We need a small two-wheeled robot car for teaching programming, with an ultrasonic rangefinder in a turning head that looks like a cat. It's for schools and clubs, roughly ages 9 to 14, and we'd sell it as a kit through our education dealers, about 3,000 a year. The dealers want wearing parts they can reorder from any electronics catalogue. Pupils put it together with hand tools and no soldering.

It has to follow a line of ordinary 19 mm black tape, drive at 0.25 m/s or better, and get onto a 1:12 door ramp without hanging up. The head should look at least 75 degrees to each side. Keep it under 170 mm long, 150 wide and 145 high, measured with the head swinging, and under 600 g with its cells in. It runs at 7.4 V on the loose 18650 cells our dealers already stock and charge, averages about 4 W over a lesson, and must last 3 hours. The cells come out without tools. Programs load over USB, and it should talk to a tablet by Bluetooth. Children will hold the wheels while the motors run, and that mustn't burn anything out. Indoor use, dry floors.

Money: parts and labour have to stay under 30 euros without the cells, or the dealers can't make a margin. We're a sheet-metal and electronics shop, and there's only 2,000 euros for tools that are special to this product.

**Design reasoning**

I start with the loads, because they are small. At 600 g the robot weighs 5.9 N. A 1:12 ramp is 4.8°, so climbing takes 5.9 × sin 4.8° = 0.5 N, plus perhaps 0.3 N of rolling drag. What decides the design is fitting a turning head, a controller and two cells into 170 × 150 × 145 mm, keeping weight on the tyres, and spending almost nothing on tools.

**One deck, three tenants**

The head has to be in front. Two 18650 cells in series give the 7.4 V, and a bought box for them measures 42 × 89 mm. The controller needs 47 × 70 mm with sockets along its edges.

My first thought is to put the battery inside the body, but the gearmotors' inner shaft stubs end only 36 mm apart, so a 42 mm box won't pass between them. Changing cells would also mean opening the floor. My second thought is to stand the head on top of the controller. That shortens the deck but lifts the ears by 22.6 mm, from 130 to about 152 mm, over the limit.

So all three stand in a row: servo plate 35 mm, controller 47, battery 42, with gaps of 2.5 and 4.5 mm. That gives a deck of 132 × 93 mm, 52 mm above the floor, with the battery overhanging the tail by 2 mm.

The body could be a moulded tub, but a mould that size costs well over 2,000 euros. Two flat plates on pillars need no tools, but then each motor needs a bracket. A folded sheet does both jobs: its side walls are the motor brackets. I choose 1.5 mm aluminium 5052-H32, laser cut, with four walls bent down at an inside radius of 1.5 mm and the corners left open so that each bend runs out freely. The front wall gets a smile, cut in the same pass.

A 2 mm plate of the same alloy closes the bottom, on four brass pillars 33.5 mm long. The pillars also take the front servo pillars' studs and the battery box's screws from above, so one set of fixings ties deck, head, battery and floor together.

**Driving, and keeping the tyres loaded**

Dealers can get the common 1:48 right-angle gearmotor and its 65 mm wheel anywhere. At 90 rpm the wheel gives π × 0.065 × 1.5 = 0.31 m/s. A 48 mm wheel would give 0.23 m/s and miss the target.

The ramp needs 0.8 N × 32.5 mm / 2 = 13 mN m a wheel, against 23 rated, which is what the motor fuse's 0.4 A gives, and 78 at peak. The peak is more than the floor can take: with all 5.1 N of the 520 g robot on the tyres and a friction of 0.8, they slip at 66 mN m each. The wheel's middle hangs 10.8 mm outside the shaft's shoulder. Half the weight there makes 28 N mm on the flatted section of about 10 mm³, under 3 MPa in the moulded shaft. A 5 N shove sideways at the floor brings that to 190 N mm and about 19 MPa, which acetal still takes.

Each gearbox lies against the inside of its wall, held by a peg and two M3 × 25 screws with lock nuts. The wheels outside make the robot 132.6 mm wide.

The nose needs a third support. A swivelling caster swings round at each reversal and kicks the nose sideways; a ball has no trail, so I use a bought ball caster 83 mm ahead of the axle. By my estimate the centre of mass lies 15 to 20 mm ahead of the axle, which leaves about four fifths of the weight on the tyres.

A hard start can lift the nose, and without a stop the tail would drop more than 20°. A second ball catches it, but its place matters. If both balls touched the floor, any bump would take load off the tyres. Near the tail edge, 35 mm behind the axle, a ball 2 mm clear would ground at the foot of the ramp, where it drops 35 × sin 4.8° = 2.9 mm. At 16 mm behind the axle it drops only 1.3 mm. So the rear ball sits there, 2 mm clear when pushed up in its cup, and the nose can rise at least 7° before it takes weight. Both casters are the same bought part; a 2 mm acetal shim between the floor plate and the front one makes the difference.

**Seeing the line and the room**

Five reflex sensors stand 16 mm apart, closer than the tape's 19 mm, so within the row one of them always has tape under its centre. They sit 69 mm ahead of the axle, where a small turn moves them a long way, and look through a slot in the floor plate from 12 mm up. They read to 15 mm.

The head needs to know its angle. A plain gearmotor would need a sensor and end stops; a micro servo has its own feedback and turns 90° each way. The head is about 20 g at a radius of some 20 mm, or 8 × 10⁻⁶ kg m². Reaching 500°/s in 0.05 s takes 1.4 mN m, and the servo is rated for 60. It hangs in a 2.5 mm acrylic plate on 13 mm pillars, and its case dips 0.4 mm into a slot in the deck.

A small adapter board is screwed to the servo's horn, and the catalogue rangefinder plugs into it. The cat face is laser-cut acrylic, held to the rangefinder by a pad of foam tape. Acrylic comes coloured and needs no painting. Clear acrylic covers protect the controller above and below and leave it visible.

**Power and leads**

Children will stall the wheels, so the motor bridge holds each motor to 1 A and a 0.4 A resettable fuse in each lead should open if the wheel stays jammed at full drive. Such a fuse typically needs twice its rating to open: one of 0.5 A would wait for 1 A, which is just the bridge's limit, while this one opens at about 0.8 A. One of 0.3 A would be too small for the ramp, which takes about 0.32 A a motor. With both motors and the servo stalled the cells give 2 × 1 + 0.9 = 2.9 A, just under the 3 A fuse and battery socket. The battery plug has 2.5 mm pitch against 2.0 for the rest, so it fits no other socket.

Motor and servo leads pass through slots in the deck. The battery lead enters the right wall and comes up through the deck; both holes are 9 mm so that the plug goes through first, and slit grommets then close round the wires. The line sensor's ribbon has a loop long enough for the floor plate to lie beside the body with both ends plugged in.

**Building and mending it**

We solder the boards, the motors' leads and the battery box's protection board; nothing after that needs solder. Pillars and battery box go on the shell first, then motors, servo and the controller stack, while the body is open below. The floor plate follows with its casters and line sensor, then the head, wheels and cells. The battery lid slides off by hand. Four screws open the floor. A wheel has to be pulled off before its motor's screws can be reached.

**Against the brief**

- Size: met. It is 143 × 133 × 130 mm looking ahead, and 151 mm long over the swinging head.
- Mass: 520 g by estimate against 600, met on paper; to be weighed.
- Speed: 0.31 m/s at the catalogue's 90 rpm, against 0.25. That the motor keeps the necessary 74 rpm under load isn't shown; to be timed before release.
- Ramp: met for clearance at its foot and at its top, where the edge rises 41.5 × tan 2.4° = 1.7 mm between ball and wheels, under sensors 12 mm up, and on paper for torque: 13 mN m a wheel against the 23 that the 0.4 A fuses allow.
- Head: met, 90° each way against 75°.
- Tape: the spacing suits it; the reading to be tested on real floors.
- Supply and running time: 7.4 V is met. Two 2.6 Ah cells hold 19 Wh, 4.8 hours at 4 W. The 4 W average is to be tested and needs pauses, since two motors at 0.3 A take 4.4 W by themselves. With 1.5 W for the electronics, non-stop driving still gives about 3.2 hours, a thin margin. The box takes button-top cells 65 to 67 mm long; the dealers have yet to say whether theirs are.
- Cells out without tools, USB, Bluetooth, hand assembly without soldering: met. Catalogue wearing parts: not met for two. A replacement motor needs its lead soldered on, and a replacement servo has a 2.54 mm plug for our 2.0 mm socket. The motor's lead must get push-on tags and the controller a 2.54 mm servo header.
- Held wheels: not yet met. At full drive the bridge lets 1 A through and the fuse opens at about 0.8 A; that it does so before the motor overheats is to be tested. At part speed or on nearly empty cells a held motor can stay below 0.8 A, where the fuse may never open, and its 5 ohms then turn up to 0.8² × 5 = 3.2 W into heat. Before any kit goes out, a trial has to show how long the motor stands that, and if it isn't long enough, something else must cut it off. The model doesn't have such a cutoff yet. The margin to 3 A is thin.
- Cost: not costed. Before release, parts and labour have to be summed against 30 euros, and stencils and fixtures against 2,000. Laser-cut flat parts, one folded part and catalogue drives serve it, and none needs a mould.

Some weak spots remain. The rangefinder stands on its four header pins alone, and its eyes reach 9 mm ahead of the body, so they meet a wall first. A 9 N push there, 10.5 mm above the header, puts 95 N mm into four 0.64 mm square pins, about 540 MPa, and bends them. This stays open: the module needs a bracket to the adapter board, which isn't in the model yet. The wheels have no encoders, so driving straight depends on well-matched motors or on a line. The slide switch is the only way to stop the robot by hand.

design.py (build123d, millimetres) builds the pieces and their assembly, and ends with product, the parts list, where each made piece names the folder of its shop programs. Its other words: bodies: what moves as one, the first standing still; joins: how the copies of a body hold; joints: a tree, each at 0 in the pose drawn; rolls: how it runs on the floor; cables: drawn only; order: each copy with the way it comes from, and how far; show: about six seconds of the product at work; slack: loose by nature, but captive; along: threaded on before the wire is fixed; yearly: how many are made in a year; spec: the ratings, loads, sizes and flows of such a product; drives: what moves each axis. Part 1 of 2:

FILE: design.py
"""Two-wheeled teaching robot with a panning ultrasonic cat head. The nose points to -x; the origin lies under the axle."""
from math import radians, tan

from build123d import *


# ---------------------------------------------------------------- sizes
DRAFT = 1
M3_CLEAR, M2_CLEAR, TAPPING_CLEAR, TAPPING_PILOT = 3.4, 2.4, 2.4, 1.7
PCB = 1.6

# Body
SHEET, BEND_R = 1.5, 1.5
NOSE_X, TAIL_X, HALF_W, DECK_Z = -90, 42, 46.5, 52
PLATE_Z, PLATE_T, PLATE_R = 15, 2, 1.5
PLATE_TOP = PLATE_Z + PLATE_T
SIDE_WALL_H, END_WALL_H = 34.6, 33.5
SIDE_WALL_INSET, END_WALL_HALF, END_WALL_R = 4.5, 42.8, 2
SMILEY_NOSE, SMILEY_EYE = (34, 7.8), (8.8, 38, 4.7)  # (height, d), (across, height, d)
SMILEY_BROW, BROW_W = ((4.9, 42.7), (8.9, 44.4), (12.9, 42.7)), 1.5
SMILEY_MOUTH = (12.4, 35, 1.5, 24.2, 26.4)  # corner across, corner height, corner width, lower lip, upper lip
IDLER_X, IDLER_Z, IDLER_D, IDLER_PITCH, SPARE_D = -64.5, 30, 7, 17.6, 3
SPARE_DECK_HOLES = [(x, y) for x in (-73, -62.5) for y in (-30, 30)]
TAIL_HOLES = [(y, z) for y in (-8, 0, 8) for z in (26, 42)]
CABLE_SLOTS = {  # x, y, length, width; each passes its lead's plug
    "motor leads": (-26, -31, 22, 6), "servo lead": (-44.5, -19, 8, 12), "servo": (-70.6, 0, 26.2, 13), "finger to the line sensor's plug": (-10.5, 0, 20, 30)}
GROMMET_BORE, GROMMET_HOLE, GROMMET_D, GROMMET_LIP = 6, 9, 12, 1.5
WALL_GROMMET, DECK_GROMMET = (31, 41), (-35, 24)  # the battery lead's way: (x, z) in the right wall, (x, y) in the deck
CABLE_SLOT_R = 1.5
BODY_PILLAR_AF, BODY_PILLAR_THREAD, BODY_PILLAR_DRILLED = 5, 8, 10
BODY_PILLAR_H = DECK_Z - SHEET - PLATE_TOP
PILLAR_AF, STUD_L, WASHER_T = 4.7, 6, 0.5

# Wheels, bought
WHEEL_R, WHEEL_W, WHEEL_Y = 32.5, 16, 50.3
AXLE_Z = WHEEL_R
WHEEL_TURN = {"left": 33.75, "right": -22.5}
RIM_R, RIM_SEAT_R, RIM_LIP, RIM_MOUTH_R, RIM_INNER_R = 27, 26, 1.5, 23.7, 24.5
DISH = [(7, 14.7), (8.5, 14), (15, 13.5), (22, 12.3)]
DISH_T = 3
RIM_HOLES, RIM_HOLE_CIRCLE, RIM_HOLE = 8, 15, (5, 3.8)
COLLAR_Z, COLLAR_T, COLLAR_DRAFT = 8.6, 1.1, 3
HUB_D, HUB_REACH, HUB_SOCKET, HUB_GRIP = 9, 2.8, 7.6, 0.06
TREAD_BLOCKS, TREAD_FLOOR_R, TYRE_INNER_R, TYRE_SIDE = 30, 31, 29.6, 2.4

# TT gearmotor, bought: origin on the output axis in the parting face, +z toward the wheel
BOX_HALF, BOX_CORNER_R, BOX_FRONT = 11.2, 4.5, -26
OUTER_DEPTH, INNER_DEPTH, CRADLE_DEPTH, CRADLE_END = 9.9, 8.7, 8.7, -37.5
MOUNT_HOLES = [(-20.3, y) for y in (-8.75, 8.75)]
CASE_SCREWS, CASE_SCREW_SINK = [(-22.8, y) for y in (-4.7, 4.7)], (4.4, 0.5)
BOX_TAB = (16, 5, 2.6, 13.5, 2.4)  # end, width, thickness, hole at, hole d
PEG_X, PEG_D, HOOK_X, HOOK_L, HOOK_W = -11.25, 4, -29, 4, 4
JOURNAL_D, SHAFT_D, SHAFT_FLATS, SHAFT_L, STUB_END, JOURNAL_PLAY = 7, 5.4, 3.7, 7, -17, 0.1
GEARBOX_Y = HALF_W - SHEET - OUTER_DEPTH
SHOULDER_Z = WHEEL_Y - HUB_REACH - GEARBOX_Y
MOTOR_D, MOTOR_FLATS, CAN_L, CAP_L, CAP_BOSS = 20, 15, 20.5, 4.5, (10, 2)  # size 130 motor
MOTOR_END = BOX_FRONT - CAN_L - CAP_L - CAP_BOSS[1]
MOTOR_TAG = (BOX_FRONT - CAN_L - 2.2, 6.6, -MOTOR_FLATS / 2 - 1.5)
STRAP_T, STRAP_W, STRAP_R, STRAP_TIP = 0.8, 9, 2, -26.6
STRAP_WINDOW, STRAP_HOLE = (HOOK_L + 1, HOOK_W + 0.6), 3.5
SIGHT_HOLE = (HOOK_X - HOOK_L / 2, 5.5)

# Ball casters, bought: z from the ball's lowest point
BALL_D, BALL_PLAY, CUP_D, CUP_MOUTH_Z, CUP_TOP, CUP_WINDOW = 12, 0.2, 15, 3.2, 13, (3, 9)
EAR_Y, EAR_D, EAR_Z, SHIM_T = 8.5, 5, 5, 2
REAR_BALL_X = 16  # so near the axle that the nose rises 7 degrees before this ball takes weight off the tyres
CASTERS = [(NOSE_X + 7, 0, 0), (REAR_BALL_X, 0, SHIM_T)]
CASTER_SCREWS = [(x, y) for x, _, _ in CASTERS for y in (-EAR_Y, EAR_Y)]

# Line sensor
LINE_X, LINE_BOARD, LINE_SPACER_H = -65, (18, 76), 2
LINE_Z = PLATE_TOP + LINE_SPACER_H
LINE_EYE_X, LINE_EYE_PITCH, LINE_EYES, LINE_SOCKET_X = -4, 16, 5, 5
LINE_HOLES = [(5, y) for y in (-24, 24)]
LINE_WINDOW = (9, 77)
LINE_CLIP_PITCH, LINE_CLIP_D = 3.8, 2.5  # TCRT5000 mounting holes

# Servo (SG90): origin on the output axis, at the underside of the ears
PAN_X, ACRYLIC_T, SERVO_PILLAR_H = -75, 2.5, 13
SERVO_PLATE_Z = DECK_Z + SERVO_PILLAR_H
SERVO_Z = SERVO_PLATE_Z + ACRYLIC_T
SERVO_BODY, SERVO_OFFSET, SERVO_BELOW, SERVO_ABOVE, SERVO_TOWER = (22.6, 12), 5.5, 15.9, 6.5, 11.3
SERVO_EARS, SERVO_SCREW_PITCH, SERVO_LEAD_Z = (32.4, 2.5), 28, -11
SERVO_EAR_HOLE, SERVO_SCREW_D, SERVO_SCREW_L, SERVO_SCREW_CLEAR = 2, 2.6, 6.5, 2.9  # tapping screws cut 0.3 deep into the ears
SERVO_PLAY, LEAD_NOTCH = 0.2, (1.4, 5)  # the notch passes the lead beside the case
SPLINE_D, SPLINE_TEETH, SPLINE_TOP = 4.8, 20, 14.5
SERVO_X = PAN_X + SERVO_OFFSET
SERVO_PLATE, SERVO_PLATE_R, SERVO_PILLAR_PITCH = (35, 33), 4.5, (18, 25.6)
SERVO_PILLARS = [(SERVO_X + i * SERVO_PILLAR_PITCH[0] / 2, j * SERVO_PILLAR_PITCH[1] / 2) for i in (-1, 1) for j in (-1, 1)]
HORN_TOP, HORN_T, HORN_REACH, HORN_SEAT, HORN_SCREW_Y = 15.9, 1.5, 16.5, 15.2, 10

# Head
ADAPTER, ADAPTER_R, ADAPTER_SHIFT, ADAPTER_CENTRE_D = (25, 34), 4, 0.5, 5
ADAPTER_Z = SERVO_Z + HORN_TOP
HEADER_X, HEADER_H, HEADER_PITCH, HEAD_SOCKET_X = -8, 8.5, 2.54, 9.2
SONAR_X, EYE_Z, EYE_PITCH, CAN_D, CAN_H = -87, 104, 26, 16, 12
SONAR_BOARD, CRYSTAL, CRYSTAL_Z = (45, 20), (10.2, 3.7), 7.4  # HC-SR04
EAR_TIP, CHEEK, JOWL, JAW, CHIN = (15.2, 25.8), (25.2, 7), (27.4, -8.6), (20, -22.2), -28.9
JAW_BULGE, BROW_FOOT, BROW_R, EAR_TIP_R = (25, -16), (7.4, 13.1), 4, 0.4
EYE_PLAY = 0.3  # a side: takes cans of 16.2 that stand 0.2 off their pitch
FACE_TAPE, FACE_TAPE_Y = (8, 11, 1), -1  # holds the face to the rangefinder's board, between the eyes
WHISKERS, WHISKER_W, WHISKER_ANGLE = [(17.3, -13), (16, -18.9)], 2, 17
CAT_NOSE, CAT_LIP, CAT_MOUTH_W = (-12.3, 2.8, 1.8), ((0, -18.3), (4.2, -19.7), (8, -17.6)), 2

# Controller
CONTROLLER_X, CONTROLLER, CONTROLLER_R, CONTROLLER_PITCH = -26, (47, 70), 3.5, (40, 63)
CONTROLLER_PILLAR_H, COVER_T, SPACER_H, SPACER_D = 6, 1.5, 6, 7
LOWER_COVER_Z = DECK_Z + CONTROLLER_PILLAR_H
BOARD_Z = LOWER_COVER_Z + COVER_T + SPACER_H
UPPER_COVER_Z = BOARD_Z + PCB + SPACER_H
CONTROLLER_HOLES = [(i * CONTROLLER_PITCH[0] / 2, j * CONTROLLER_PITCH[1] / 2) for i in (-1, 1) for j in (-1, 1)]
CONTROLLER_POSTS = [(CONTROLLER_X + x, y) for x, y in CONTROLLER_HOLES]
BUTTON_AT, BUTTON_STEM, BUTTON_HOLE = (0, -10.3), (3, 12.3), 4
RESET_AT, RESET_HOLE = (-11.5, -22), 2.5
USB_X, RADIO_X, RADIO = 11.8, -5, (19, 13)
SWITCH_Y, SWITCH_BODY, SWITCH_KNOB, SWITCH_THROW = 22.7, (9, 3.6, 3.5), (1.5, 5, 2), 2
# JST PH sockets, 2.0 pitch
PH_PITCH, PH_DEPTH, PH_HEIGHT, PH_CAVITY, PLUG_T, PLUG_OUT, PLUG_GRIP = 2, 6, 5.5, 4.8, 4.3, 2, 0.06
FRONT_EDGE, SIDE_EDGE = 0.2 - CONTROLLER[0] / 2, CONTROLLER[1] / 2 - 0.2
SOCKETS = {  # use: ways, x and y of the mouth, turn from facing left, on top
    "second left motor": (2, -12.15, -SIDE_EDGE, 0, True), "left motor": (2, -4.05, -SIDE_EDGE, 0, True),
    "right motor": (2, 4.05, -SIDE_EDGE, 0, True), "second right motor": (2, 12.15, -SIDE_EDGE, 0, True),
    "left encoder": (6, -8.1, -SIDE_EDGE, 0, False), "right encoder": (6, 8.1, -SIDE_EDGE, 0, False),
    "servo": (3, FRONT_EDGE, -22.6, -90, True), "I2C": (4, FRONT_EDGE, -11.6, -90, True), "analogue": (3, FRONT_EDGE, 10.6, -90, True),
    "second servo": (3, FRONT_EDGE + 3.2, -0.1, -90, True),  # set back, so that its plug goes in behind the servo's ear
    "UART": (4, FRONT_EDGE, -21.6, -90, False), "rangefinder": (4, FRONT_EDGE, -9.4, -90, False),
    "SPI": (7, FRONT_EDGE, 15.5, -90, False)}
SUPPLY_X, SUPPLY_PITCH = -11.5, 2.5  # the battery's plug is wider than a motor's, and fits no other socket
LINE_PORT_X, LINE_PORT_WINDOW = 15.5, (8, 20)  # the line sensor's socket looks down through the lower cover and the deck

# Battery box for two 18650 cells, bought: origin on the deck
BATTERY_X, BATTERY, BATTERY_R, BATTERY_WALL, BATTERY_DRAFT = 23, (42, 89), 1.5, 1.4, 0.6
FOOT_H, FOOT_D, SEAM_Z, BATTERY_TOP, END_WALL_T = 1, 9, 14.5, 22.6, 2.2
BATTERY_FLOOR = FOOT_H + BATTERY_WALL
CELL_D, CELL_L, CELL_X = 18.4, 65, 10
CELL_Z = BATTERY_FLOOR + CELL_D / 2
BATTERY_SCREWS = [(0, y) for y in (-17, 17)]  # between the cells
BATTERY_FEET = BATTERY_SCREWS + [(x, y) for x in (-12, 12) for y in (-28, 28)]
SPRING_D, SPRING_TIP_D, SPRING_WIRE, SPRING_L = 7.5, 5, 0.7, 6
CONTACT_T, CONTACT_W, CONTACT_R, CONTACT_LEGS, CONTACT_GRIP = 0.5, 10, 0.4, (11.5, 9), 0.1
BAY_HALF = (CELL_L + SPRING_L) / 2
PARTITION_T, PARTITION_TOP, CONTACT_SEAT = 1.5, 19.5, 17.5
CONTACT_JAW = PARTITION_T - CONTACT_GRIP
PARTITION_Y = BAY_HALF + CONTACT_T + CONTACT_JAW / 2
LATCH_SLOT, TONGUE, BARB = (11, 17.8, 21), (10, 18.6, 20.2), 0.5  # width, from z, to z
LID_TAB, LID_PEG, LID_NOTCH = (8, 10.5), (3, 12.8), (-12.5, -5, 11)
LID_PLAY, CATCH_Y = 0.3, 1.2 - BATTERY[1] / 2
LEAD_HOLE = (12, 7, 3.6)
LEAD_GRIP = (7, 40.4, 1.15, 8.3)  # x, y, gap and top of the two ribs that pinch the leads
LINK, GUARD, GUARD_Z = (22, 4, 0.2), (36, 6, 2.2), 13  # the strip between the cells, and the protection board on the two end contacts
TAP_WAY = (-18.4, 3.4, 2)  # x, z and width of the way through the partitions for the protection board's middle tap
CONTACT_BACK = PARTITION_Y + CONTACT_JAW / 2 + CONTACT_T
BODY_PILLARS = SERVO_PILLARS[:2] + [(BATTERY_X + x, y) for x, y in BATTERY_SCREWS]

BASE = (Align.CENTER, Align.CENTER, Align.MIN)
HANGING = (Align.CENTER, Align.CENTER, Align.MAX)


def level(z):
    return Plane.XY.offset(z)


def drill(spots, d, z0, z1):
    """Cylinders along z, to be cut as round holes."""
    return [Pos(x, y, z0) * Solid.make_cylinder(d / 2, z1 - z0) for x, y in spots]


# ---------------------------------------------------------------- body
def deck_outline():
    """The flat deck between the four bends, with its corner reliefs and holes."""
    outer = BEND_R + SHEET
    with BuildSketch() as deck:
        with Locations(((NOSE_X + TAIL_X) / 2, 0)):
            Rectangle(TAIL_X - NOSE_X - 2 * outer, 2 * (HALF_W - outer))
        for end, way in ((NOSE_X, 1), (TAIL_X, -1)):
            for side in (-1, 1):
                a, b = (end + way * outer, side * END_WALL_HALF), (end + way * SIDE_WALL_INSET, side * (HALF_W - outer))
                with BuildLine():
                    ThreePointArc(a, (b[0] - way * 0.4, a[1] - side * 0.3), b)
                    Polyline(b, (a[0], b[1]), a)
                make_face(mode=Mode.SUBTRACT)
        with Locations(*SERVO_PILLARS, *CONTROLLER_POSTS, *[(BATTERY_X + x, y) for x, y in BATTERY_SCREWS]):
            Circle(M3_CLEAR / 2, mode=Mode.SUBTRACT)
        with Locations(*SPARE_DECK_HOLES):
            Circle(SPARE_D / 2, mode=Mode.SUBTRACT)
        with Locations(DECK_GROMMET):
            Circle(GROMMET_HOLE / 2, mode=Mode.SUBTRACT)
        for x, y, length, width in CABLE_SLOTS.values():
            with Locations((x, y)):
                RectangleRounded(length, width, CABLE_SLOT_R, mode=Mode.SUBTRACT)
    return deck.sketch


def side_wall_outline(left):
    """A side wall below its bend, in (x, z)."""
    with BuildSketch() as wall:
        with Locations(((NOSE_X + TAIL_X) / 2, DECK_Z - SIDE_WALL_H)):
            Rectangle(TAIL_X - NOSE_X - 2 * SIDE_WALL_INSET, SIDE_WALL_H - BEND_R - SHEET, align=(Align.CENTER, Align.MIN))
        holes = [(0, AXLE_Z, JOURNAL_D + 1.5), (PEG_X, AXLE_Z, PEG_D + 0.4), (SIGHT_HOLE[0], AXLE_Z, SIGHT_HOLE[1])]
        holes += [(x, AXLE_Z + y, M3_CLEAR) for x, y in MOUNT_HOLES]
        holes += [(IDLER_X, IDLER_Z, IDLER_D if left else SPARE_D)]
        holes += [(IDLER_X + i * IDLER_PITCH / 2, IDLER_Z, SPARE_D) for i in (-1, 1)] if left else [(*WALL_GROMMET, GROMMET_HOLE)]
        for x, z, d in holes:
            with Locations((x, z)):
                Circle(d / 2, mode=Mode.SUBTRACT)
    return wall.sketch


def end_wall_outline(front):
    """The front wall with its smiley, or the rear wall, in (y, z)."""
    with BuildSketch() as wall:
        with Locations((0, DECK_Z - END_WALL_H)):
            Rectangle(2 * END_WALL_HALF, END_WALL_H - BEND_R - SHEET, align=(Align.CENTER, Align.MIN))
        fillet(wall.vertices().group_by(Axis.Y)[0], END_WALL_R)
        if front:
            with Locations((0, SMILEY_NOSE[0])):
                Circle(SMILEY_NOSE[1] / 2, mode=Mode.SUBTRACT)
            for side in (-1, 1):
                with Locations((side * SMILEY_EYE[0], SMILEY_EYE[1])):
                    Circle(SMILEY_EYE[2] / 2, mode=Mode.SUBTRACT)
                SlotArc(Edge.make_three_point_arc(*[(side * y, z) for y, z in SMILEY_BROW]), BROW_W, mode=Mode.SUBTRACT)
            y, z, w, lower, upper = SMILEY_MOUTH
            with BuildLine():
                ThreePointArc((-y - w / 2, z), (0, lower), (y + w / 2, z))
                ThreePointArc((-y + w / 2, z), (0, upper), (y - w / 2, z))
                for side in (-1, 1):
                    ThreePointArc((side * y - w / 2, z), (side * y, z + w / 2), (side * y + w / 2, z))
            make_face(mode=Mode.SUBTRACT)
        else:
            with Locations(*TAIL_HOLES):
                Circle(SPARE_D / 2, mode=Mode.SUBTRACT)
    return wall.sketch


def make_shell():
    outer = BEND_R + SHEET
    middle, side_length = (NOSE_X + TAIL_X) / 2, TAIL_X - NOSE_X - 2 * SIDE_WALL_INSET
    with BuildPart() as shell:
        extrude(level(DECK_Z) * deck_outline(), -SHEET, dir=(0, 0, 1))
        extrude(Plane.XZ.offset(HALF_W) * side_wall_outline(True), SHEET, dir=(0, 1, 0))
        extrude(Plane.XZ.offset(-HALF_W) * side_wall_outline(False), SHEET, dir=(0, -1, 0))
        extrude(Plane.YZ.offset(NOSE_X) * end_wall_outline(True), SHEET, dir=(1, 0, 0))
        extrude(Plane.YZ.offset(TAIL_X) * end_wall_outline(False), SHEET, dir=(-1, 0, 0))
        bends = [((middle, side * (HALF_W - outer)), (0, side, 0), side_length) for side in (-1, 1)]
        bends += [((end - way * outer, 0), (way, 0, 0), 2 * END_WALL_HALF) for end, way in ((NOSE_X, -1), (TAIL_X, 1))]
        for at, outward, length in bends:
            with BuildSketch(Plane((*at, DECK_Z - outer), x_dir=outward, z_dir=Vector(outward).cross(Vector(0, 0, 1)))):
                Circle(outer)
                Circle(BEND_R, mode=Mode.SUBTRACT)
                Rectangle(outer, outer, align=(Align.MIN, Align.MIN), mode=Mode.INTERSECT)
            extrude(amount=length / 2, both=True)
    return shell.part


def make_bottom_plate():
    with BuildPart() as plate:
        with BuildSketch():
            with Locations(((NOSE_X + TAIL_X) / 2, 0)):
                RectangleRounded(TAIL_X - NOSE_X, 2 * HALF_W, PLATE_R)
            with Locations(*BODY_PILLARS, *[(LINE_X + x, y) for x, y in LINE_HOLES]):
                Circle(M3_CLEAR / 2, mode=Mode.SUBTRACT)
            with Locations(*CASTER_SCREWS):
                Circle(TAPPING_CLEAR / 2 + 0.1, mode=Mode.SUBTRACT)
            with Locations((LINE_X + LINE_EYE_X, 0)):
                RectangleRounded(*LINE_WINDOW, 1, mode=Mode.SUBTRACT)
        extrude(amount=PLATE_T)
    return plate.part


def make_body_pillar():
    with BuildPart() as pillar:
        with BuildSketch():
            RegularPolygon(BODY_PILLAR_AF / 2, 6, major_radius=False)
        extrude(amount=BODY_PILLAR_H)
        for end in (Plane(level(BODY_PILLAR_H).origin), Plane((0, 0, 0), z_dir=(0, 0, -1))):
            with Locations(end):
                Hole(1.25, BODY_PILLAR_DRILLED)
                Hole(1.5, BODY_PILLAR_THREAD)  # M3
    return pillar.part


# ---------------------------------------------------------------- wheels
def shaft_section(more=0):
    """The gearmotor's standard output shaft: 5.4 across, 3.7 over the flats."""
    with BuildSketch() as section:
        Circle((SHAFT_D + more) / 2)
        Rectangle(2 * SHAFT_D, SHAFT_FLATS + more, mode=Mode.INTERSECT)
    return section.sketch


def rim_ovals(more, top):
    """The ring of oval holes, grown by more, from the foot of their collars up; they open toward the outside."""
    draft = (top - COLLAR_Z) * tan(radians(COLLAR_DRAFT))
    oval = loft([level(z) * Ellipse(RIM_HOLE[0] + grow, RIM_HOLE[1] + grow) for z, grow in ((COLLAR_Z, more), (top, more + draft))], mode=Mode.PRIVATE)
    return [Rot(0, 0, 360 * k / RIM_HOLES) * Pos(RIM_HOLE_CIRCLE, 0) * oval for k in range(RIM_HOLES)]


def make_rim():
    hub_top, (edge_r, edge_z) = DISH[0][1], DISH[-1]
    collars, holes = rim_ovals(COLLAR_T, edge_z - 0.3), rim_ovals(-0.2, WHEEL_W)
    with BuildPart() as rim:
        with BuildSketch(Plane.XZ) as profile:
            Polygon((0, hub_top), *DISH, (RIM_MOUTH_R - 0.8, edge_z), (RIM_MOUTH_R, WHEEL_W), (RIM_R, WHEEL_W),
                    (RIM_R, WHEEL_W - RIM_LIP + 0.05), (RIM_SEAT_R, WHEEL_W - RIM_LIP), (RIM_SEAT_R, RIM_LIP), (RIM_R, RIM_LIP - 0.05), (RIM_R, 0),
                    (RIM_SEAT_R - 0.3, 0), (RIM_INNER_R + 0.15, RIM_LIP), (RIM_INNER_R, edge_z - DISH_T), *[(r, z - DISH_T) for r, z in DISH[:1:-1]],
                    (HUB_D / 2 + 0.25, hub_top - DISH_T), (HUB_D / 2, -HUB_REACH), (0, -HUB_REACH), align=None)
            fillet([v for v in profile.vertices() if v.Y > WHEEL_W - 0.01], 1.2)
            fillet([v for v in profile.vertices() if abs(v.Y - edge_z) < 0.01 and v.X > edge_r + 0.1], 0.8)
        revolve(axis=Axis.Z)
        add(collars)
        add(holes, mode=Mode.SUBTRACT)
        extrude(level(-HUB_REACH) * shaft_section(-HUB_GRIP), HUB_SOCKET, mode=Mode.SUBTRACT)
        chamfer(rim.faces().sort_by(Axis.Z)[0].inner_wires()[0].edges(), 0.4)
        with BuildSketch(level(HUB_SOCKET - HUB_REACH)):  # cores out the hub
            Circle(SHAFT_FLATS / 2 - 0.2)
        extrude(amount=hub_top - DISH_T - HUB_SOCKET + HUB_REACH, taper=DRAFT, mode=Mode.SUBTRACT)
        with Locations((0, 0, hub_top)):
            Cone(1.3, 1.7, 0.5, align=HANGING, mode=Mode.SUBTRACT)
    return rim.part


def make_tyre():
    """A hollow tyre about its middle plane; two staggered rows of blocks, each with a U-shaped sipe."""
    half, seat = WHEEL_W / 2 - 0.2, RIM_SEAT_R
    bead, room = WHEEL_W / 2 - RIM_LIP, half - TYRE_SIDE
    with BuildPart() as tyre:
        with BuildSketch(Plane.XZ):
            with BuildLine():
                ThreePointArc((WHEEL_R - 0.7, -6.4), (WHEEL_R, 0), (WHEEL_R - 0.7, 6.4))
                for s in (-1, 1):
                    RadiusArc((WHEEL_R - 0.7, s * 6.4), (WHEEL_R - 2.2, s * half), -s * 1.8)
                    Polyline((WHEEL_R - 2.2, s * half), (RIM_R + 0.05, s * half), (RIM_R + 0.05, s * bead), (seat, s * bead), (seat, s * room), (TYRE_INNER_R - 1, s * room))
                    RadiusArc((TYRE_INNER_R - 1, s * room), (TYRE_INNER_R, s * (room - 1)), s * 1)
                Line((TYRE_INNER_R, 1 - room), (TYRE_INNER_R, room - 1))
            make_face()
        revolve(axis=Axis.Z)
        with BuildSketch(Plane.XZ):  # grooves round the tread
            for z, w, depth in ((0, 0.7, 0.9), (-3, 0.8, 1.1), (3, 0.8, 1.1)):
                with Locations((WHEEL_R, z)):
                    Rectangle(2 * depth, w)
        revolve(axis=Axis.Z, mode=Mode.SUBTRACT)
        pitch, grooves = 360 / TREAD_BLOCKS, []
        for s in (-1, 1):
            with BuildSketch(Plane.YZ.offset(TREAD_FLOOR_R), mode=Mode.PRIVATE) as cross:
                Polygon((-0.5, s * 1.8), (0.5, s * 1.8), (0.65, s * 9), (-0.65, s * 9), align=None)
            with BuildSketch(Plane.YZ.offset(TREAD_FLOOR_R), mode=Mode.PRIVATE) as sipe:
                Polygon(*[(y, s * z) for y, z in ((-1.8, 9), (-1.7, 4.3), (1.7, 4.3), (1.8, 9), (1, 9), (0.95, 5.1), (-0.95, 5.1), (-1, 9))], align=None)
            for cut, turn in ((cross, 0), (sipe, 0.5)):
                groove = extrude(cut.sketch, 3, dir=(1, 0, 0), mode=Mode.PRIVATE)
                grooves += [Rot(0, 0, pitch * (k + turn + s / 4)) * groove for k in range(TREAD_BLOCKS)]
        add(grooves, mode=Mode.SUBTRACT)
    return tyre.part


# ---------------------------------------------------------------- gearmotor
def motor_section(more=0):
    with BuildSketch() as section:
        Circle(MOTOR_D / 2 + more)
        Rectangle(2 * MOTOR_D, MOTOR_FLATS + 2 * more, mode=Mode.INTERSECT)
    return section.sketch


def make_gearbox():
    """Bought whole with its motor; the four stages of gears inside are not drawn"""
    tab_end, tab_w, tab_t, tab_hole_x, tab_hole_d = BOX_TAB
    with BuildPart() as box:
        with BuildSketch(level(-INNER_DEPTH)) as plan:
            with Locations((BOX_HALF, 0)):
                Rectangle(BOX_HALF - BOX_FRONT, 2 * BOX_HALF, align=(Align.MAX, Align.CENTER))
            fillet(plan.vertices().group_by(Axis.X)[-1], BOX_CORNER_R)
        extrude(amount=INNER_DEPTH + OUTER_DEPTH)
        with BuildSketch(Plane.YZ.offset(CRADLE_END)):  # the motor's cradle
            Circle(BOX_HALF - 0.1)
            Rectangle(2 * BOX_HALF, 2 * CRADLE_DEPTH, mode=Mode.INTERSECT)
            add(motor_section(0.05), mode=Mode.SUBTRACT)
        extrude(amount=BOX_FRONT - CRADLE_END)
        with BuildSketch(Plane.XZ):  # hooks for the strap
            Polygon((HOOK_X, CRADLE_DEPTH), (HOOK_X, CRADLE_DEPTH + STRAP_T), (HOOK_X - 1.2, CRADLE_DEPTH + STRAP_T), (HOOK_X - HOOK_L, CRADLE_DEPTH), align=None)
            mirror(about=Plane.XZ)
        extrude(amount=HOOK_W / 2, both=True)
        with BuildSketch() as tab:
            with Locations((tab_end, 0)):
                Rectangle(6, tab_w, align=(Align.MAX, Align.CENTER))
            fillet(tab.vertices().group_by(Axis.X)[-1], 1.5)
            with Locations((tab_hole_x, 0)):
                Circle(tab_hole_d / 2, mode=Mode.SUBTRACT)
        extrude(amount=tab_t / 2, both=True)
        with Locations(level(OUTER_DEPTH)):
            with Locations((PEG_X, 0)):
                Cone(PEG_D / 2, PEG_D / 2 - 0.15, SHEET, align=BASE)
            with Locations(*MOUNT_HOLES):
                Hole(1.6)
            with Locations(*CASE_SCREWS):
                Hole(CASE_SCREW_SINK[0] / 2, CASE_SCREW_SINK[1])
            CounterBoreHole((SHAFT_D + JOURNAL_PLAY) / 2, (JOURNAL_D + JOURNAL_PLAY) / 2, OUTER_DEPTH + JOURNAL_PLAY)
    return box.part


def make_gearbox_shaft():
    """The gearmotor's double-ended output."""
    with BuildPart() as shaft:
        Cylinder(JOURNAL_D / 2, SHOULDER_Z, align=BASE)
        with Locations((0, 0, STUB_END)):
            Cylinder(SHAFT_D / 2, SHOULDER_Z + SHAFT_L - STUB_END, align=BASE)
        ends = shaft.faces().sort_by(Axis.Z)
        chamfer(ends[0].edges() + ends[-1].edges(), 0.3)
        with Locations((0, 0, STUB_END), (0, 0, SHOULDER_Z)), GridLocations(0, SHAFT_FLATS + SHAFT_D, 1, 2):
            Box(SHAFT_D, SHAFT_D, SHAFT_L, align=BASE, mode=Mode.SUBTRACT)
    return shaft.part


def make_motor_strap():
    with BuildPart() as strap:
        with BuildSketch(Plane.XZ):
            for grow, mode in ((STRAP_T, Mode.ADD), (0, Mode.SUBTRACT)):
                with Locations((MOTOR_END - grow, 0)):
                    RectangleRounded(40, 2 * (CRADLE_DEPTH + grow), STRAP_R + grow, align=(Align.MIN, Align.CENTER), mode=mode)
            with Locations((STRAP_TIP, 0)):
                Rectangle(40, 30, align=(Align.MIN, Align.CENTER), mode=Mode.SUBTRACT)
        extrude(amount=STRAP_W / 2, both=True)
        with Locations((HOOK_X, 0, 0)):
            Box(*STRAP_WINDOW, 30, align=(Align.MAX, Align.CENTER, Align.CENTER), mode=Mode.SUBTRACT)
        with BuildSketch(Plane.YZ.offset(MOTOR_END)):
            Circle(STRAP_HOLE / 2)
        extrude(amount=-STRAP_T, mode=Mode.SUBTRACT)
    return strap.part


def make_motor_can():
    """Size 130 motor, behind its front face at z = 0."""
    with BuildPart() as can:
        extrude(motor_section(), -CAN_L)
        fillet(can.faces().sort_by(Axis.Z)[-1].edges(), 0.6)
    return can.part


def make_motor_cap():
    """Its brushes, and the capacitor across its tags, are not drawn"""
    with BuildPart() as cap:
        extrude(level(-CAN_L) * motor_section(), -CAP_L)
        fillet(cap.faces().sort_by(Axis.Z)[0].edges(), 0.8)
        with Locations((0, 0, -CAN_L - CAP_L)):
            Cylinder(CAP_BOSS[0] / 2, CAP_BOSS[1], align=HANGING)
        with Locations(*[(s * MOTOR_TAG[1], MOTOR_TAG[2], MOTOR_TAG[0] - BOX_FRONT) for s in (-1, 1)]):  # solder tags
            Box(2, 3, 0.5, align=(Align.CENTER, Align.MIN, Align.CENTER))
    return cap.part


# ---------------------------------------------------------------- casters
def caster_outline():
    with BuildSketch() as outline:
        Circle(CUP_D / 2)
        SlotCenterToCenter(2 * EAR_Y, EAR_D, rotation=90)
    return outline.sketch


def make_caster_cup():
    """The ball is snapped in, and bears on the cup's roof."""
    window_w, window_z = CUP_WINDOW
    with BuildPart() as cup:
        with BuildSketch(Plane.XZ) as profile:
            Polygon((0, CUP_MOUTH_Z), (6.2, CUP_MOUTH_Z), (CUP_D / 2 - 0.16, CUP_MOUTH_Z + 1.3), (CUP_D / 2, CUP_TOP), (0, CUP_TOP), align=None)
            fillet(profile.vertices().group_by(Axis.Y)[1], 2)
        revolve(axis=Axis.Z)
        with BuildSketch(level(CUP_TOP)):
            SlotCenterToCenter(2 * EAR_Y, EAR_D, rotation=90)
        extrude(amount=EAR_Z - CUP_TOP, taper=DRAFT)
        with Locations((0, 0, BALL_D / 2 - BALL_PLAY + 0.02)):
            Sphere(BALL_D / 2 + BALL_PLAY, mode=Mode.SUBTRACT)
        with BuildSketch(level(window_z)):
            with PolarLocations(CUP_D / 2, 4, 45):
                Rectangle(CUP_D / 2, window_w)
        extrude(amount=CUP_TOP - window_z, mode=Mode.SUBTRACT)
        add(drill([(0, -EAR_Y), (0, EAR_Y)], TAPPING_PILOT, 0, CUP_TOP), mode=Mode.SUBTRACT)
    return cup.part


def make_caster_shim():
    """Between plate and front caster only: the rear one runs clear by as much, and the tyres stay loaded"""
    with BuildPart() as shim:
        extrude(caster_outline(), SHIM_T)
        add(drill([(0, -EAR_Y), (0, EAR_Y)], TAPPING_CLEAR, 0, SHIM_T), mode=Mode.SUBTRACT)
    return shim.part


def make_ball():
    with BuildPart() as ball:
        Sphere(BALL_D / 2)
    return ball.part


# ---------------------------------------------------------------- head
def make_servo_plate():
    with BuildPart() as plate:
        with BuildSketch():
            RectangleRounded(*SERVO_PLATE, SERVO_PLATE_R)
            Rectangle(SERVO_BODY[0] + 2 * SERVO_PLAY, SERVO_BODY[1] + 2 * SERVO_PLAY, mode=Mode.SUBTRACT)  # SG90 window
            RectangleRounded(SERVO_BODY[0] + 2 * (SERVO_PLAY + LEAD_NOTCH[0]), LEAD_NOTCH[1], 0.6, mode=Mode.SUBTRACT)  # at both ends: the plate goes on either way
            SlotCenterToCenter(SERVO_SCREW_PITCH, SERVO_SCREW_CLEAR, mode=Mode.SUBTRACT)
            with GridLocations(*SERVO_PILLAR_PITCH, 2, 2):
                Circle(M3_CLEAR / 2, mode=Mode.SUBTRACT)
        extrude(amount=ACRYLIC_T)
    return plate.part


def make_servo_case():
    """Bought whole; its motor, gears, end stop, potentiometer and driver are not drawn"""
    tower_r = SERVO_BODY[0] / 2 - SERVO_OFFSET
    with BuildPart() as case:
        with BuildSketch(level(-SERVO_BELOW)):
            with Locations((SERVO_OFFSET, 0)):
                RectangleRounded(*SERVO_BODY, 0.6)
        extrude(amount=SERVO_BELOW + SERVO_ABOVE)
        with BuildSketch():
            with Locations((SERVO_OFFSET, 0)):
                RectangleRounded(SERVO_EARS[0], SERVO_BODY[1], 0.8)
                with GridLocations(SERVO_SCREW_PITCH, 0, 2, 1):
                    Circle(SERVO_EAR_HOLE / 2, mode=Mode.SUBTRACT)
        extrude(amount=SERVO_EARS[1])
        with BuildSketch(level(SERVO_ABOVE)):
            Circle(tower_r - 0.05)
            with Locations((6, 0)):
                Circle(2.8)
        extrude(amount=SERVO_TOWER - SERVO_ABOVE)
        for z in (SERVO_LEAD_Z - 0.8, -0.9):  # seams of the three-part case
            with BuildSketch(level(z)):
                with Locations((SERVO_OFFSET, 0)):
                    Rectangle(SERVO_BODY[0] + 1, SERVO_BODY[1] + 1)
                    RectangleRounded(SERVO_BODY[0] - 0.3, SERVO_BODY[1] - 0.3, 0.5, mode=Mode.SUBTRACT)
            extrude(amount=0.2, mode=Mode.SUBTRACT)
        with Locations((-tower_r, 0, SERVO_LEAD_Z)):  # mouth for the lead
            Box(2, 4.4, 1.8, mode=Mode.SUBTRACT)
        with Locations((0, 0, SERVO_TOWER)):
            Hole(SPLINE_D / 2 + 0.05, 2)
        with Locations((0, 0, SERVO_ABOVE)):  # room of the last gear
            Cylinder(4.6, 3, align=BASE, mode=Mode.SUBTRACT)
    return case.part


def spline_outline():
    """SG90 output spline: 20 teeth, 4.8 across."""
    n = 2 * SPLINE_TEETH
    return Face(Wire.make_polygon([Vector(SPLINE_D / 2 - 0.25 * (k % 2), 0).rotate(Axis.Z, 360 * k / n) for k in range(n)]))


def make_servo_output():
    with BuildPart() as output:
        with Locations((0, 0, SERVO_ABOVE + 0.02)):
            Cylinder(4.4, 2.9, align=BASE)
            Cylinder(SPLINE_D / 2, SERVO_TOWER - SERVO_ABOVE, align=BASE)
        extrude(level(SERVO_TOWER) * spline_outline(), SPLINE_TOP - SERVO_TOWER)
        with Locations((0, 0, SPLINE_TOP)):
            Hole(TAPPING_PILOT / 2, 6.5)
    return output.part


def make_horn():
    with BuildPart() as horn:
        with BuildSketch(level(HORN_TOP - HORN_T)):
            Polygon(*[(i * w, j * y) for i, j, w, y in ((1, -1, 2, HORN_REACH - 2), (1, 1, 3, 0), (1, 1, 2, HORN_REACH - 2), (-1, 1, 2, HORN_REACH - 2), (-1, 1, 3, 0), (-1, -1, 2, HORN_REACH - 2))], align=None)
            with GridLocations(0, 2 * (HORN_REACH - 2), 1, 2):
                Circle(2)
            with Locations(*[(0, s * y) for s in (-1, 1) for y in (5, 7.2, 12.8, 14.8)]):
                Circle(0.5, mode=Mode.SUBTRACT)
            with GridLocations(0, 2 * HORN_SCREW_Y, 1, 2):  # two of its holes are drilled out for M2
                Circle(1.1, mode=Mode.SUBTRACT)
        extrude(amount=HORN_T)
        with Locations((0, 0, HORN_TOP)):
            Cylinder(3.5, HORN_TOP - SERVO_TOWER - 0.4, align=HANGING)
            CounterBoreHole(M2_CLEAR / 2, 2.3, HORN_TOP - HORN_SEAT)
        extrude(level(SERVO_TOWER) * spline_outline(), SPLINE_TOP - SERVO_TOWER, mode=Mode.SUBTRACT)
    return horn.part


def make_adapter_board():
    with BuildPart() as board:
        with BuildSketch():
            with Locations((ADAPTER_SHIFT, 0)):
                RectangleRounded(*ADAPTER, ADAPTER_R)
            Circle(ADAPTER_CENTRE_D / 2, mode=Mode.SUBTRACT)
            with GridLocations(0, 2 * HORN_SCREW_Y, 1, 2):
                Circle(M2_CLEAR / 2, mode=Mode.SUBTRACT)
        extrude(amount=PCB)
    return board.part


def make_header_socket():
    with BuildPart() as socket:
        Box(HEADER_PITCH, 4 * HEADER_PITCH + 0.4, HEADER_H, align=BASE)
        with BuildSketch(level(HEADER_H)):
            with GridLocations(0, HEADER_PITCH, 1, 4):
                Rectangle(0.64, 0.6)
        extrude(amount=-6.5, mode=Mode.SUBTRACT)
    return socket.part


def make_sonar_board():
    """HC-SR04 rangefinder: x across, y up, +z ahead from the board's front face."""
    with BuildPart() as board:
        with BuildSketch():
            Rectangle(*SONAR_BOARD)
            with GridLocations(SONAR_BOARD[0] - 3.5, SONAR_BOARD[1] - 3.5, 2, 2):
                Circle(0.9, mode=Mode.SUBTRACT)
        extrude(amount=-PCB)
    return board.part


def make_sonar_chips():
    """One of the rangefinder's three SO-14 chips."""
    with BuildPart() as chip:
        Box(3.9, 8.7, 1.5, align=HANGING)
        with GridLocations(0, 1.27, 1, 7):
            Box(6, 0.4, 0.5, align=HANGING)
    return chip.part


def make_sonar_pins():
    reach, low = PAN_X + HEADER_X - SONAR_X, 1.5 - SONAR_BOARD[1] / 2
    tip = ADAPTER_Z + PCB + HEADER_H - 6 - EYE_Z
    with BuildPart() as pins:
        with Locations((0, low, -PCB)):
            Box(4 * HEADER_PITCH, HEADER_PITCH, 1.1, align=HANGING)
        with BuildSketch(Plane.YZ):
            Polygon((low + 0.32, -PCB), (low + 0.32, -reach - 0.32), (tip, -reach - 0.32), (tip, 0.32 - reach), (low - 0.32, 0.32 - reach), (low - 0.32, -PCB), align=None)
        pin = extrude(amount=0.32, both=True, mode=Mode.PRIVATE)
        with GridLocations(HEADER_PITCH, 0, 4, 1):
            add(pin)
    return pins.part


def make_transducer():
    with BuildPart() as can:
        Cylinder(CAN_D / 2, CAN_H, align=BASE)
        fillet(can.edges().sort_by(Axis.Z)[-1], 0.7)
        with Locations((0, 0, CAN_H)):
            Hole(CAN_D / 2 - 1.5, 1)
    return can.part


def make_transducer_mesh():
    with BuildPart() as mesh:
        Cylinder(CAN_D / 2 - 1.5, 0.5, align=BASE)
    return mesh.part


def make_crystal():
    with BuildPart() as crystal:
        with BuildSketch():
            SlotOverall(*CRYSTAL)
        extrude(amount=3.5)
        fillet(crystal.faces().sort_by(Axis.Z)[-1].edges(), 0.4)
    return crystal.part


def make_cat_face():
    """Origin between the eyes."""
    with BuildPart() as face:
        with BuildSketch() as outline:
            with BuildLine():
                for s in (-1, 1):
                    tip, cheek, jowl, bulge, jaw, foot = [(s * x, y) for x, y in (EAR_TIP, CHEEK, JOWL, JAW_BULGE, JAW, BROW_FOOT)]
                    ThreePointArc(tip, cheek, jowl)
                    ThreePointArc(jowl, bulge, jaw)
                    Polyline(tip, foot)
                ThreePointArc((-JAW[0], JAW[1]), (0, CHIN), JAW)
                Line((-BROW_FOOT[0], BROW_FOOT[1]), BROW_FOOT)
            make_face()
            fillet([v for v in outline.vertices() if abs(v.Y - BROW_FOOT[1]) < 0.01], BROW_R)
            fillet(outline.vertices().group_by(Axis.Y)[-1], EAR_TIP_R)
            with GridLocations(EYE_PITCH, 0, 2, 1):
                Circle(CAN_D / 2 + EYE_PLAY, mode=Mode.SUBTRACT)
            with Locations((0, CRYSTAL_Z)):
                SlotOverall(CRYSTAL[0] + 0.6, CRYSTAL[1] + 0.6, mode=Mode.SUBTRACT)
            with Locations((0, CAT_NOSE[0])):
                SlotOverall(2 * CAT_NOSE[1], 2 * CAT_NOSE[2], mode=Mode.SUBTRACT)
                Rectangle(CAT_MOUTH_W, CAT_NOSE[0] - CAT_LIP[0][1], align=(Align.CENTER, Align.MAX), mode=Mode.SUBTRACT)
            for s in (-1, 1):
                SlotArc(Edge.make_three_point_arc(*[(s * x, y) for x, y in CAT_LIP]), CAT_MOUTH_W, mode=Mode.SUBTRACT)
                for x, y in WHISKERS:
                    with Locations(Pos(s * x, y) * Rot(0, 0, 90 - s * (90 - WHISKER_ANGLE)) * Pos(7, 0)):
                        SlotCenterToCenter(14, WHISKER_W, mode=Mode.SUBTRACT)
        extrude(amount=ACRYLIC_T)
    return face.part


def make_face_tape():
    with BuildPart() as tape:
        Box(*FACE_TAPE, align=BASE)
    return tape.part


# ---------------------------------------------------------------- boards and their fittings
def controller_outline():
    with BuildSketch() as outline:
        RectangleRounded(*CONTROLLER, CONTROLLER_R)
        with Locations(*CONTROLLER_HOLES):
            Circle(M3_CLEAR / 2, mode=Mode.SUBTRACT)
    return outline.sketch


def make_controller_board():
    with BuildPart() as board:
        extrude(controller_outline(), PCB)
    return board.part


def make_lower_cover():
    with BuildPart() as cover:
        extrude(controller_outline(), COVER_T)
        with BuildSketch():
            with Locations((LINE_PORT_X, 0)):
                RectangleRounded(*LINE_PORT_WINDOW, 1)
        extrude(amount=COVER_T, mode=Mode.SUBTRACT)
    return cover.part


def make_upper_cover():
    with BuildPart() as cover:
        extrude(controller_outline(), COVER_T)
        add(drill([BUTTON_AT], BUTTON_HOLE, 0, COVER_T) + drill([RESET_AT], RESET_HOLE, 0, COVER_T), mode=Mode.SUBTRACT)
    return cover.part


def make_line_board():
    with BuildPart() as board:
        with BuildSketch():
            RectangleRounded(*LINE_BOARD, 2)
            with Locations(*LINE_HOLES):
                Circle(M3_CLEAR / 2, mode=Mode.SUBTRACT)
            with Locations((LINE_EYE_X, 0)), GridLocations(LINE_CLIP_PITCH, LINE_EYE_PITCH, 2, LINE_EYES):
                Circle(LINE_CLIP_D / 2, mode=Mode.SUBTRACT)
        extrude(amount=PCB)
    return board.part


def make_line_eye():
    """TCRT5000 reflex sensor, looking along -z; it reads to 15 away. Its leads and two clips are left off"""
    with BuildPart() as eye:
        Box(5.8, 10.2, 5.4, align=HANGING)
        Box(5.8, 0.6, 7, align=HANGING)
        add(drill([(0, -2), (0, 2)], 2.9, -6.8, -5.4))
    return eye.part


def make_socket(ways, pitch=PH_PITCH):
    """JST PH socket, or its like at another pitch, lying on z = 0 with its mouth at the origin, facing -y."""
    wide, front = pitch * ways + 1.8, (Align.CENTER, Align.MIN, Align.CENTER)
    with BuildPart() as socket:
        with Locations((0, 0, PH_HEIGHT / 2)):
            Box(wide + 2.1, PH_DEPTH, PH_HEIGHT, align=front)
            Box(wide, PH_CAVITY, PLUG_T, align=front, mode=Mode.SUBTRACT)
            Box(wide + 3, 2, 1, align=front, mode=Mode.SUBTRACT)
        with Locations((0, 0, PH_HEIGHT - 0.5)):  # keyway
            Box(wide - 3.6, 3.4, 1, align=front, mode=Mode.SUBTRACT)
        with Locations((0, 1.6, PH_HEIGHT / 2)), GridLocations(pitch, 0, ways, 1):
            Box(0.5, PH_CAVITY - 1.6, 0.5, align=front)
    return socket.part


def make_plug(ways, pitch=PH_PITCH):
    """The crimp housing, where it sits in the socket."""
    wide, front = pitch * ways + 1.8, (Align.CENTER, Align.MIN, Align.CENTER)
    with BuildPart() as plug:
        with Locations((0, -PLUG_OUT, PH_HEIGHT / 2)):
            Box(wide + PLUG_GRIP, PLUG_OUT + PH_CAVITY, PLUG_T, align=front)
            Box(wide + 1, 0.9, PLUG_T, align=front)
            with GridLocations(pitch, 0, ways, 1):
                Box(1.5, 1.5, 1.8, align=front, mode=Mode.SUBTRACT)
        with Locations((0, 0, (PH_HEIGHT + PLUG_T) / 2)):  # key
            Box(wide - 3.9, 3.2, 0.8, align=front)
        with Locations((0, 1.4, PH_HEIGHT / 2)), GridLocations(pitch, 0, ways, 1):
            Box(0.5, PH_CAVITY, 0.5, align=front, mode=Mode.SUBTRACT)
    return plug.part


def make_usb_socket():
    """USB micro-B receptacle, facing -y."""
    with BuildPart() as socket:
        with BuildSketch(Plane.XZ):
            Polygon((-3, 0), (3, 0), (3.75, 0.9), (3.75, 2.5), (-3.75, 2.5), (-3.75, 0.9), align=None)
        extrude(amount=-5.6)
        with BuildSketch(Plane.XZ):
            Polygon((-2.8, 0.3), (2.8, 0.3), (3.45, 1.05), (3.45, 2.15), (-3.45, 2.15), (-3.45, 1.05), align=None)
            with Locations((0, 1.55)):
                Rectangle(5, 0.6, mode=Mode.SUBTRACT)
        extrude(amount=-3.8, mode=Mode.SUBTRACT)
    return socket.part


def make_radio():
    with BuildPart() as radio:
        Box(*RADIO, 0.9, align=BASE)
        with Locations((2.5, 0, 0.9)):
            Box(5, 5, 0.8, align=BASE)
    return radio.part


def make_power_switch():
    """Side-action slide switch, facing -y."""
    with BuildPart() as switch:
        Box(*SWITCH_BODY, align=(Align.CENTER, Align.MIN, Align.MIN))
        with Locations((SWITCH_THROW / 2, 0, SWITCH_BODY[2] - SWITCH_KNOB[2] / 2 - 0.3)):
            Box(*SWITCH_KNOB, align=(Align.CENTER, Align.MAX, Align.CENTER))
    return switch.part


def make_user_button():
    with BuildPart() as button:
        Box(6, 6, 3.6, align=BASE)
        Cone(BUTTON_STEM[0] / 2 + 0.2, BUTTON_STEM[0] / 2 - 0.1, BUTTON_STEM[1], align=BASE)
    return button.part


# ---------------------------------------------------------------- battery box
def battery_plan(inset=0):
    """The outline of box and lid at their seam."""
    with BuildSketch() as plan:
        RectangleRounded(BATTERY[0] - 2 * inset, BATTERY[1] - 2 * inset, max(BATTERY_R - inset, 0.5))
    return plan.sketch

def make_battery_box():
    wide, end = BATTERY[0], BATTERY[1] / 2
    inside = wide - 2 * BATTERY_WALL
    with BuildPart() as box:
        extrude(level(SEAM_Z) * battery_plan(), FOOT_H - SEAM_Z, taper=BATTERY_DRAFT)
        fillet(box.faces().sort_by(Axis.Z)[0].edges(), 1)
        with BuildSketch(level(SEAM_Z)):
            with Locations((0, (END_WALL_T - BATTERY_WALL) / 2)):
                RectangleRounded(inside, 2 * end - END_WALL_T - BATTERY_WALL, 0.5)
            with Locations((0, end)):  # the wall steps in behind the lid's tab
                Rectangle(LID_TAB[0] + 2.6, 4 * BATTERY_WALL, mode=Mode.SUBTRACT)
        extrude(amount=BATTERY_FLOOR - SEAM_Z, taper=BATTERY_DRAFT, mode=Mode.SUBTRACT)
        with BuildPart(mode=Mode.PRIVATE) as end_wall:
            extrude(level(SEAM_Z) * battery_plan(), BATTERY_TOP - SEAM_Z, taper=BATTERY_DRAFT)
            fillet(end_wall.faces().sort_by(Axis.Z)[-1].edges(), 1.2)
            with BuildSketch(Plane.YZ):
                Polygon((-end, SEAM_Z), (END_WALL_T - end, SEAM_Z), (END_WALL_T - end - 0.1, BATTERY_TOP), (-end, BATTERY_TOP), align=None)
            extrude(amount=wide, both=True, mode=Mode.INTERSECT)
        add(end_wall.part)
        # Partitions that carry the contacts, and the rib between the cells
        with BuildSketch(level(CONTACT_SEAT)):
            with GridLocations(0, 2 * PARTITION_Y, 1, 2):
                Rectangle(inside - 0.4, PARTITION_T)
        walls = extrude(amount=BATTERY_FLOOR - CONTACT_SEAT, taper=-BATTERY_DRAFT)
        with BuildSketch(level(SEAM_Z)):
            with GridLocations(inside - 0.5, 2 * PARTITION_Y, 2, 2):
                Rectangle(1.5, PARTITION_T - 0.1)
        extrude(amount=BATTERY_FLOOR - SEAM_Z, taper=-BATTERY_DRAFT)
        with BuildSketch(level(CONTACT_SEAT)):
            with GridLocations(2 * CELL_X + CONTACT_W + 3.4, 2 * PARTITION_Y, 2, 2):
                Rectangle(3, PARTITION_T)
            with GridLocations(0, 2 * PARTITION_Y, 1, 2):
                Rectangle(2 * CELL_X - CONTACT_W - 0.4, PARTITION_T)
        extrude(amount=PARTITION_TOP - CONTACT_SEAT, taper=BATTERY_DRAFT)
        with BuildSketch(level(CELL_Z + 1)):
            Rectangle(1.1, 2 * BATTERY_SCREWS[1][1] - FOOT_D)
        extrude(amount=BATTERY_FLOOR - CELL_Z - 1, taper=-BATTERY_DRAFT)
        with Locations((TAP_WAY[0], 0, TAP_WAY[1])), GridLocations(0, 2 * PARTITION_Y, 1, 2):
            Box(TAP_WAY[2], 2 * PARTITION_T, TAP_WAY[2], mode=Mode.SUBTRACT)
        grip_x, grip_y, grip_gap, grip_top = LEAD_GRIP
        with BuildSketch(level(grip_top)):
            with Locations((grip_x, grip_y)), GridLocations(0, grip_gap + 2.6, 1, 2):
                Rectangle(1, 2.6)
        extrude(amount=BATTERY_FLOOR - grip_top, taper=-BATTERY_DRAFT)
        with Locations(*[(x, y, 0) for x, y in BATTERY_FEET]):
            Cone(FOOT_D / 2 - 0.2, FOOT_D / 2, FOOT_H, align=BASE)
        with Locations(*[(x, y, BATTERY_FLOOR) for x, y in BATTERY_SCREWS]):
            CounterSinkHole(M3_CLEAR / 2, 6.92 / 2, counter_sink_angle=90)
        # Left end: stepped slot for the lid's tongue
        slot_w, slot_low, slot_high = LATCH_SLOT
        with BuildSketch(Plane.YZ):
            Polygon((-end, slot_low), (3 - end, slot_low), (3 - end, TONGUE[2] + 0.1), (CATCH_Y, TONGUE[2] + 0.1), (CATCH_Y, slot_high), (-end, slot_high), align=None)
        extrude(amount=slot_w / 2, both=True, mode=Mode.SUBTRACT)
        # Right end: recess and peg for the lid's tab, vent notch and lead hole
        with BuildSketch(Plane.XZ.offset(-end)):
            with Locations((0, LID_TAB[1] - 0.3)):
                Rectangle(LID_TAB[0] + 0.6, 6, align=(Align.CENTER, Align.MIN))
            with Locations((0, LID_PEG[1])):
                Rectangle(LID_PEG[0], 1.2, align=(Align.CENTER, Align.MIN), mode=Mode.SUBTRACT)
        extrude(amount=BATTERY_WALL + LID_PLAY, mode=Mode.SUBTRACT)
        with BuildSketch(Plane.XZ.offset(-end)):
            with Locations((LID_NOTCH[0], LID_NOTCH[2])):
                Rectangle(LID_NOTCH[1] - LID_NOTCH[0] - 0.6, 6, align=(Align.MIN, Align.MIN))
            with Locations(LEAD_HOLE[:2]):
                Circle(LEAD_HOLE[2] / 2)
        extrude(amount=BATTERY_WALL + 0.3, mode=Mode.SUBTRACT)
    return box.part


def make_battery_lid():
    end, under = BATTERY[1] / 2, BATTERY_TOP - BATTERY_WALL
    open_end = END_WALL_T - end + LID_PLAY
    tongue_w, tongue_low, tongue_high = TONGUE
    with BuildPart() as lid:
        extrude(level(SEAM_Z) * battery_plan(), BATTERY_TOP - SEAM_Z, taper=BATTERY_DRAFT)
        fillet(lid.faces().sort_by(Axis.Z)[-1].edges(), 1.2)
        extrude(level(SEAM_Z) * battery_plan(BATTERY_WALL), under - SEAM_Z, taper=BATTERY_DRAFT, mode=Mode.SUBTRACT)
        with BuildSketch(Plane.YZ):
            Polygon((-end - 1, SEAM_Z), (open_end, SEAM_Z), (open_end + 0.1, BATTERY_TOP), (-end - 1, BATTERY_TOP), align=None)
        extrude(amount=BATTERY[0], both=True, mode=Mode.SUBTRACT)
        with BuildSketch(Plane.YZ):  # tongue with its barb
            Polygon((open_end + 0.1, under), (open_end + 0.1, tongue_high), (1 - end, tongue_high), (1 - end, tongue_high + BARB), (0.8 - end, tongue_high + BARB),
                    (0.1 - end, tongue_high - 0.2), (0.1 - end, tongue_low), (open_end + 1.5, tongue_low), (open_end + 1.6, under), align=None)
        extrude(amount=tongue_w / 2, both=True)
        with BuildSketch(Plane.XZ.offset(-end)):  # tab with the window for the box's peg
            with Locations((0, LID_TAB[1])):
                Rectangle(LID_TAB[0], SEAM_Z - LID_TAB[1], align=(Align.CENTER, Align.MIN))
            with Locations((0, LID_PEG[1] - 0.2)):
                Rectangle(LID_PEG[0] + 0.4, 1.6, align=(Align.CENTER, Align.MIN), mode=Mode.SUBTRACT)
        extrude(amount=BATTERY_WALL)
        with Locations((0, 12 - end, BATTERY_TOP)), GridLocations(0, 1.6, 1, 5):  # thumb grip
            Box(9, 0.8, 0.4, mode=Mode.SUBTRACT)
    return lid.part


def make_contact():
    """A saddle clip on a partition's top at z = 0; its long leg faces the cell on -y."""
    long_leg, short_leg = CONTACT_LEGS
    with BuildPart() as clip:
        with BuildSketch(Plane.YZ):
            for grow, mode in ((CONTACT_T, Mode.ADD), (0, Mode.SUBTRACT)):
                with Locations((0, CONTACT_R + grow)):
                    RectangleRounded(CONTACT_JAW + 2 * grow, 30, CONTACT_R + grow, align=(Align.CENTER, Align.MAX), mode=mode)
            for y, leg in ((-2, long_leg), (2, short_leg)):
                with Locations((y, -leg)):
                    Rectangle(4, 30, align=(Align.CENTER, Align.MAX), mode=Mode.SUBTRACT)
        extrude(amount=CONTACT_W / 2, both=True)
    return clip.part


def make_cell_link():
    with BuildPart() as link:
        Box(*LINK, align=BASE)
    return link.part


def make_protection_board():
    """Its pads B- and B+ lie on the end contacts at z = 0; the guard chip and its two MOSFETs stand on the other face."""
    length, width, height = GUARD
    with BuildPart() as board:
        Box(length, width, 1, align=BASE)
        with GridLocations(7, 0, 3, 1):
            Box(4.4, 3, height, align=BASE)
    return board.part


def make_contact_spring():
    """A conical coil, 10 long when free, drawn as its envelope at the fitted length"""
    with BuildPart() as spring:
        Cone(SPRING_D / 2, SPRING_TIP_D / 2, SPRING_L, align=BASE)
        Cone(SPRING_D / 2 - SPRING_WIRE, SPRING_TIP_D / 2 - SPRING_WIRE, SPRING_L, align=BASE, mode=Mode.SUBTRACT)
    return spring.part


def make_cell():
    with BuildPart() as cell:
        Cylinder(CELL_D / 2, CELL_L - 1.2, align=BASE)
        chamfer(cell.edges().filter_by(GeomType.CIRCLE), 0.45)
        Cylinder(3.3, CELL_L, align=BASE)
    return cell.part


# ---------------------------------------------------------------- standard parts
def make_pan_screw(d, length, head_d, head_h, point=False):
    """ISO 7045 or tapping screw with a cross recess."""
    tip = (0.2, 0.8 * d) if point else (0.38 * d, 0.12 * d)
    with BuildPart() as screw:
        with BuildSketch(Plane.XZ):
            with BuildLine():
                Polyline((0.29 * head_d, head_h), (0, head_h), (0, -length), (tip[0], -length), (d / 2, tip[1] - length), (d / 2, 0), (head_d / 2, 0), (head_d / 2, 0.45 * head_h))
                RadiusArc((head_d / 2, 0.45 * head_h), (0.29 * head_d, head_h), -0.6 * head_h)
            make_face()
        revolve(axis=Axis.Z)
        with Locations((0, 0, head_h)):
            for turn in (0, 90):
                Box(0.5 * head_d, 0.12 * head_d, 1.1 * head_h, rotation=(0, 0, turn), mode=Mode.SUBTRACT)
    return screw.part


def make_cap_screw(length):
    """ISO 4762 M3."""
    with BuildPart() as screw:
        with BuildSketch(Plane.XZ):
            Polygon((0, 3), (0, -length), (1.15, -length), (1.5, 0.35 - length), (1.5, 0), (2.75, 0), (2.75, 2.7), (2.5, 3), align=None)
        revolve(axis=Axis.Z)
        with BuildSketch(level(3)):
            RegularPolygon(1.25, 6, major_radius=False)
        extrude(amount=-1.6, mode=Mode.SUBTRACT)
    return screw.part


def make_sunk_screw():
    """ISO 10642 M3 x 10."""
    with BuildPart() as screw:
        with BuildSketch(Plane.XZ):
            Polygon((0, 0), (0, -10), (1.2, -10), (1.5, -9.7), (1.5, -1.86), (3.36, 0), align=None)
        revolve(axis=Axis.Z)
        with BuildSketch():
            RegularPolygon(1, 6, major_radius=False)
        extrude(amount=-1.3, mode=Mode.SUBTRACT)
    return screw.part


def make_nut(d, flats, height, collar=0):
    """ISO 4032, or ISO 10511 with the collar of its nylon ring."""
    with BuildPart() as nut:
        Cylinder(0.58 * flats, height, align=BASE)
        chamfer(nut.edges().filter_by(GeomType.CIRCLE), 0.07 * flats)
        with BuildSketch():
            RegularPolygon(flats / 2, 6, major_radius=False)
        extrude(amount=height, mode=Mode.INTERSECT)
        if collar:
            with Locations((0, 0, height)):
                Cone(0.47 * flats, 0.4 * flats, collar, align=BASE)
        Hole(d / 2)
    return nut.part
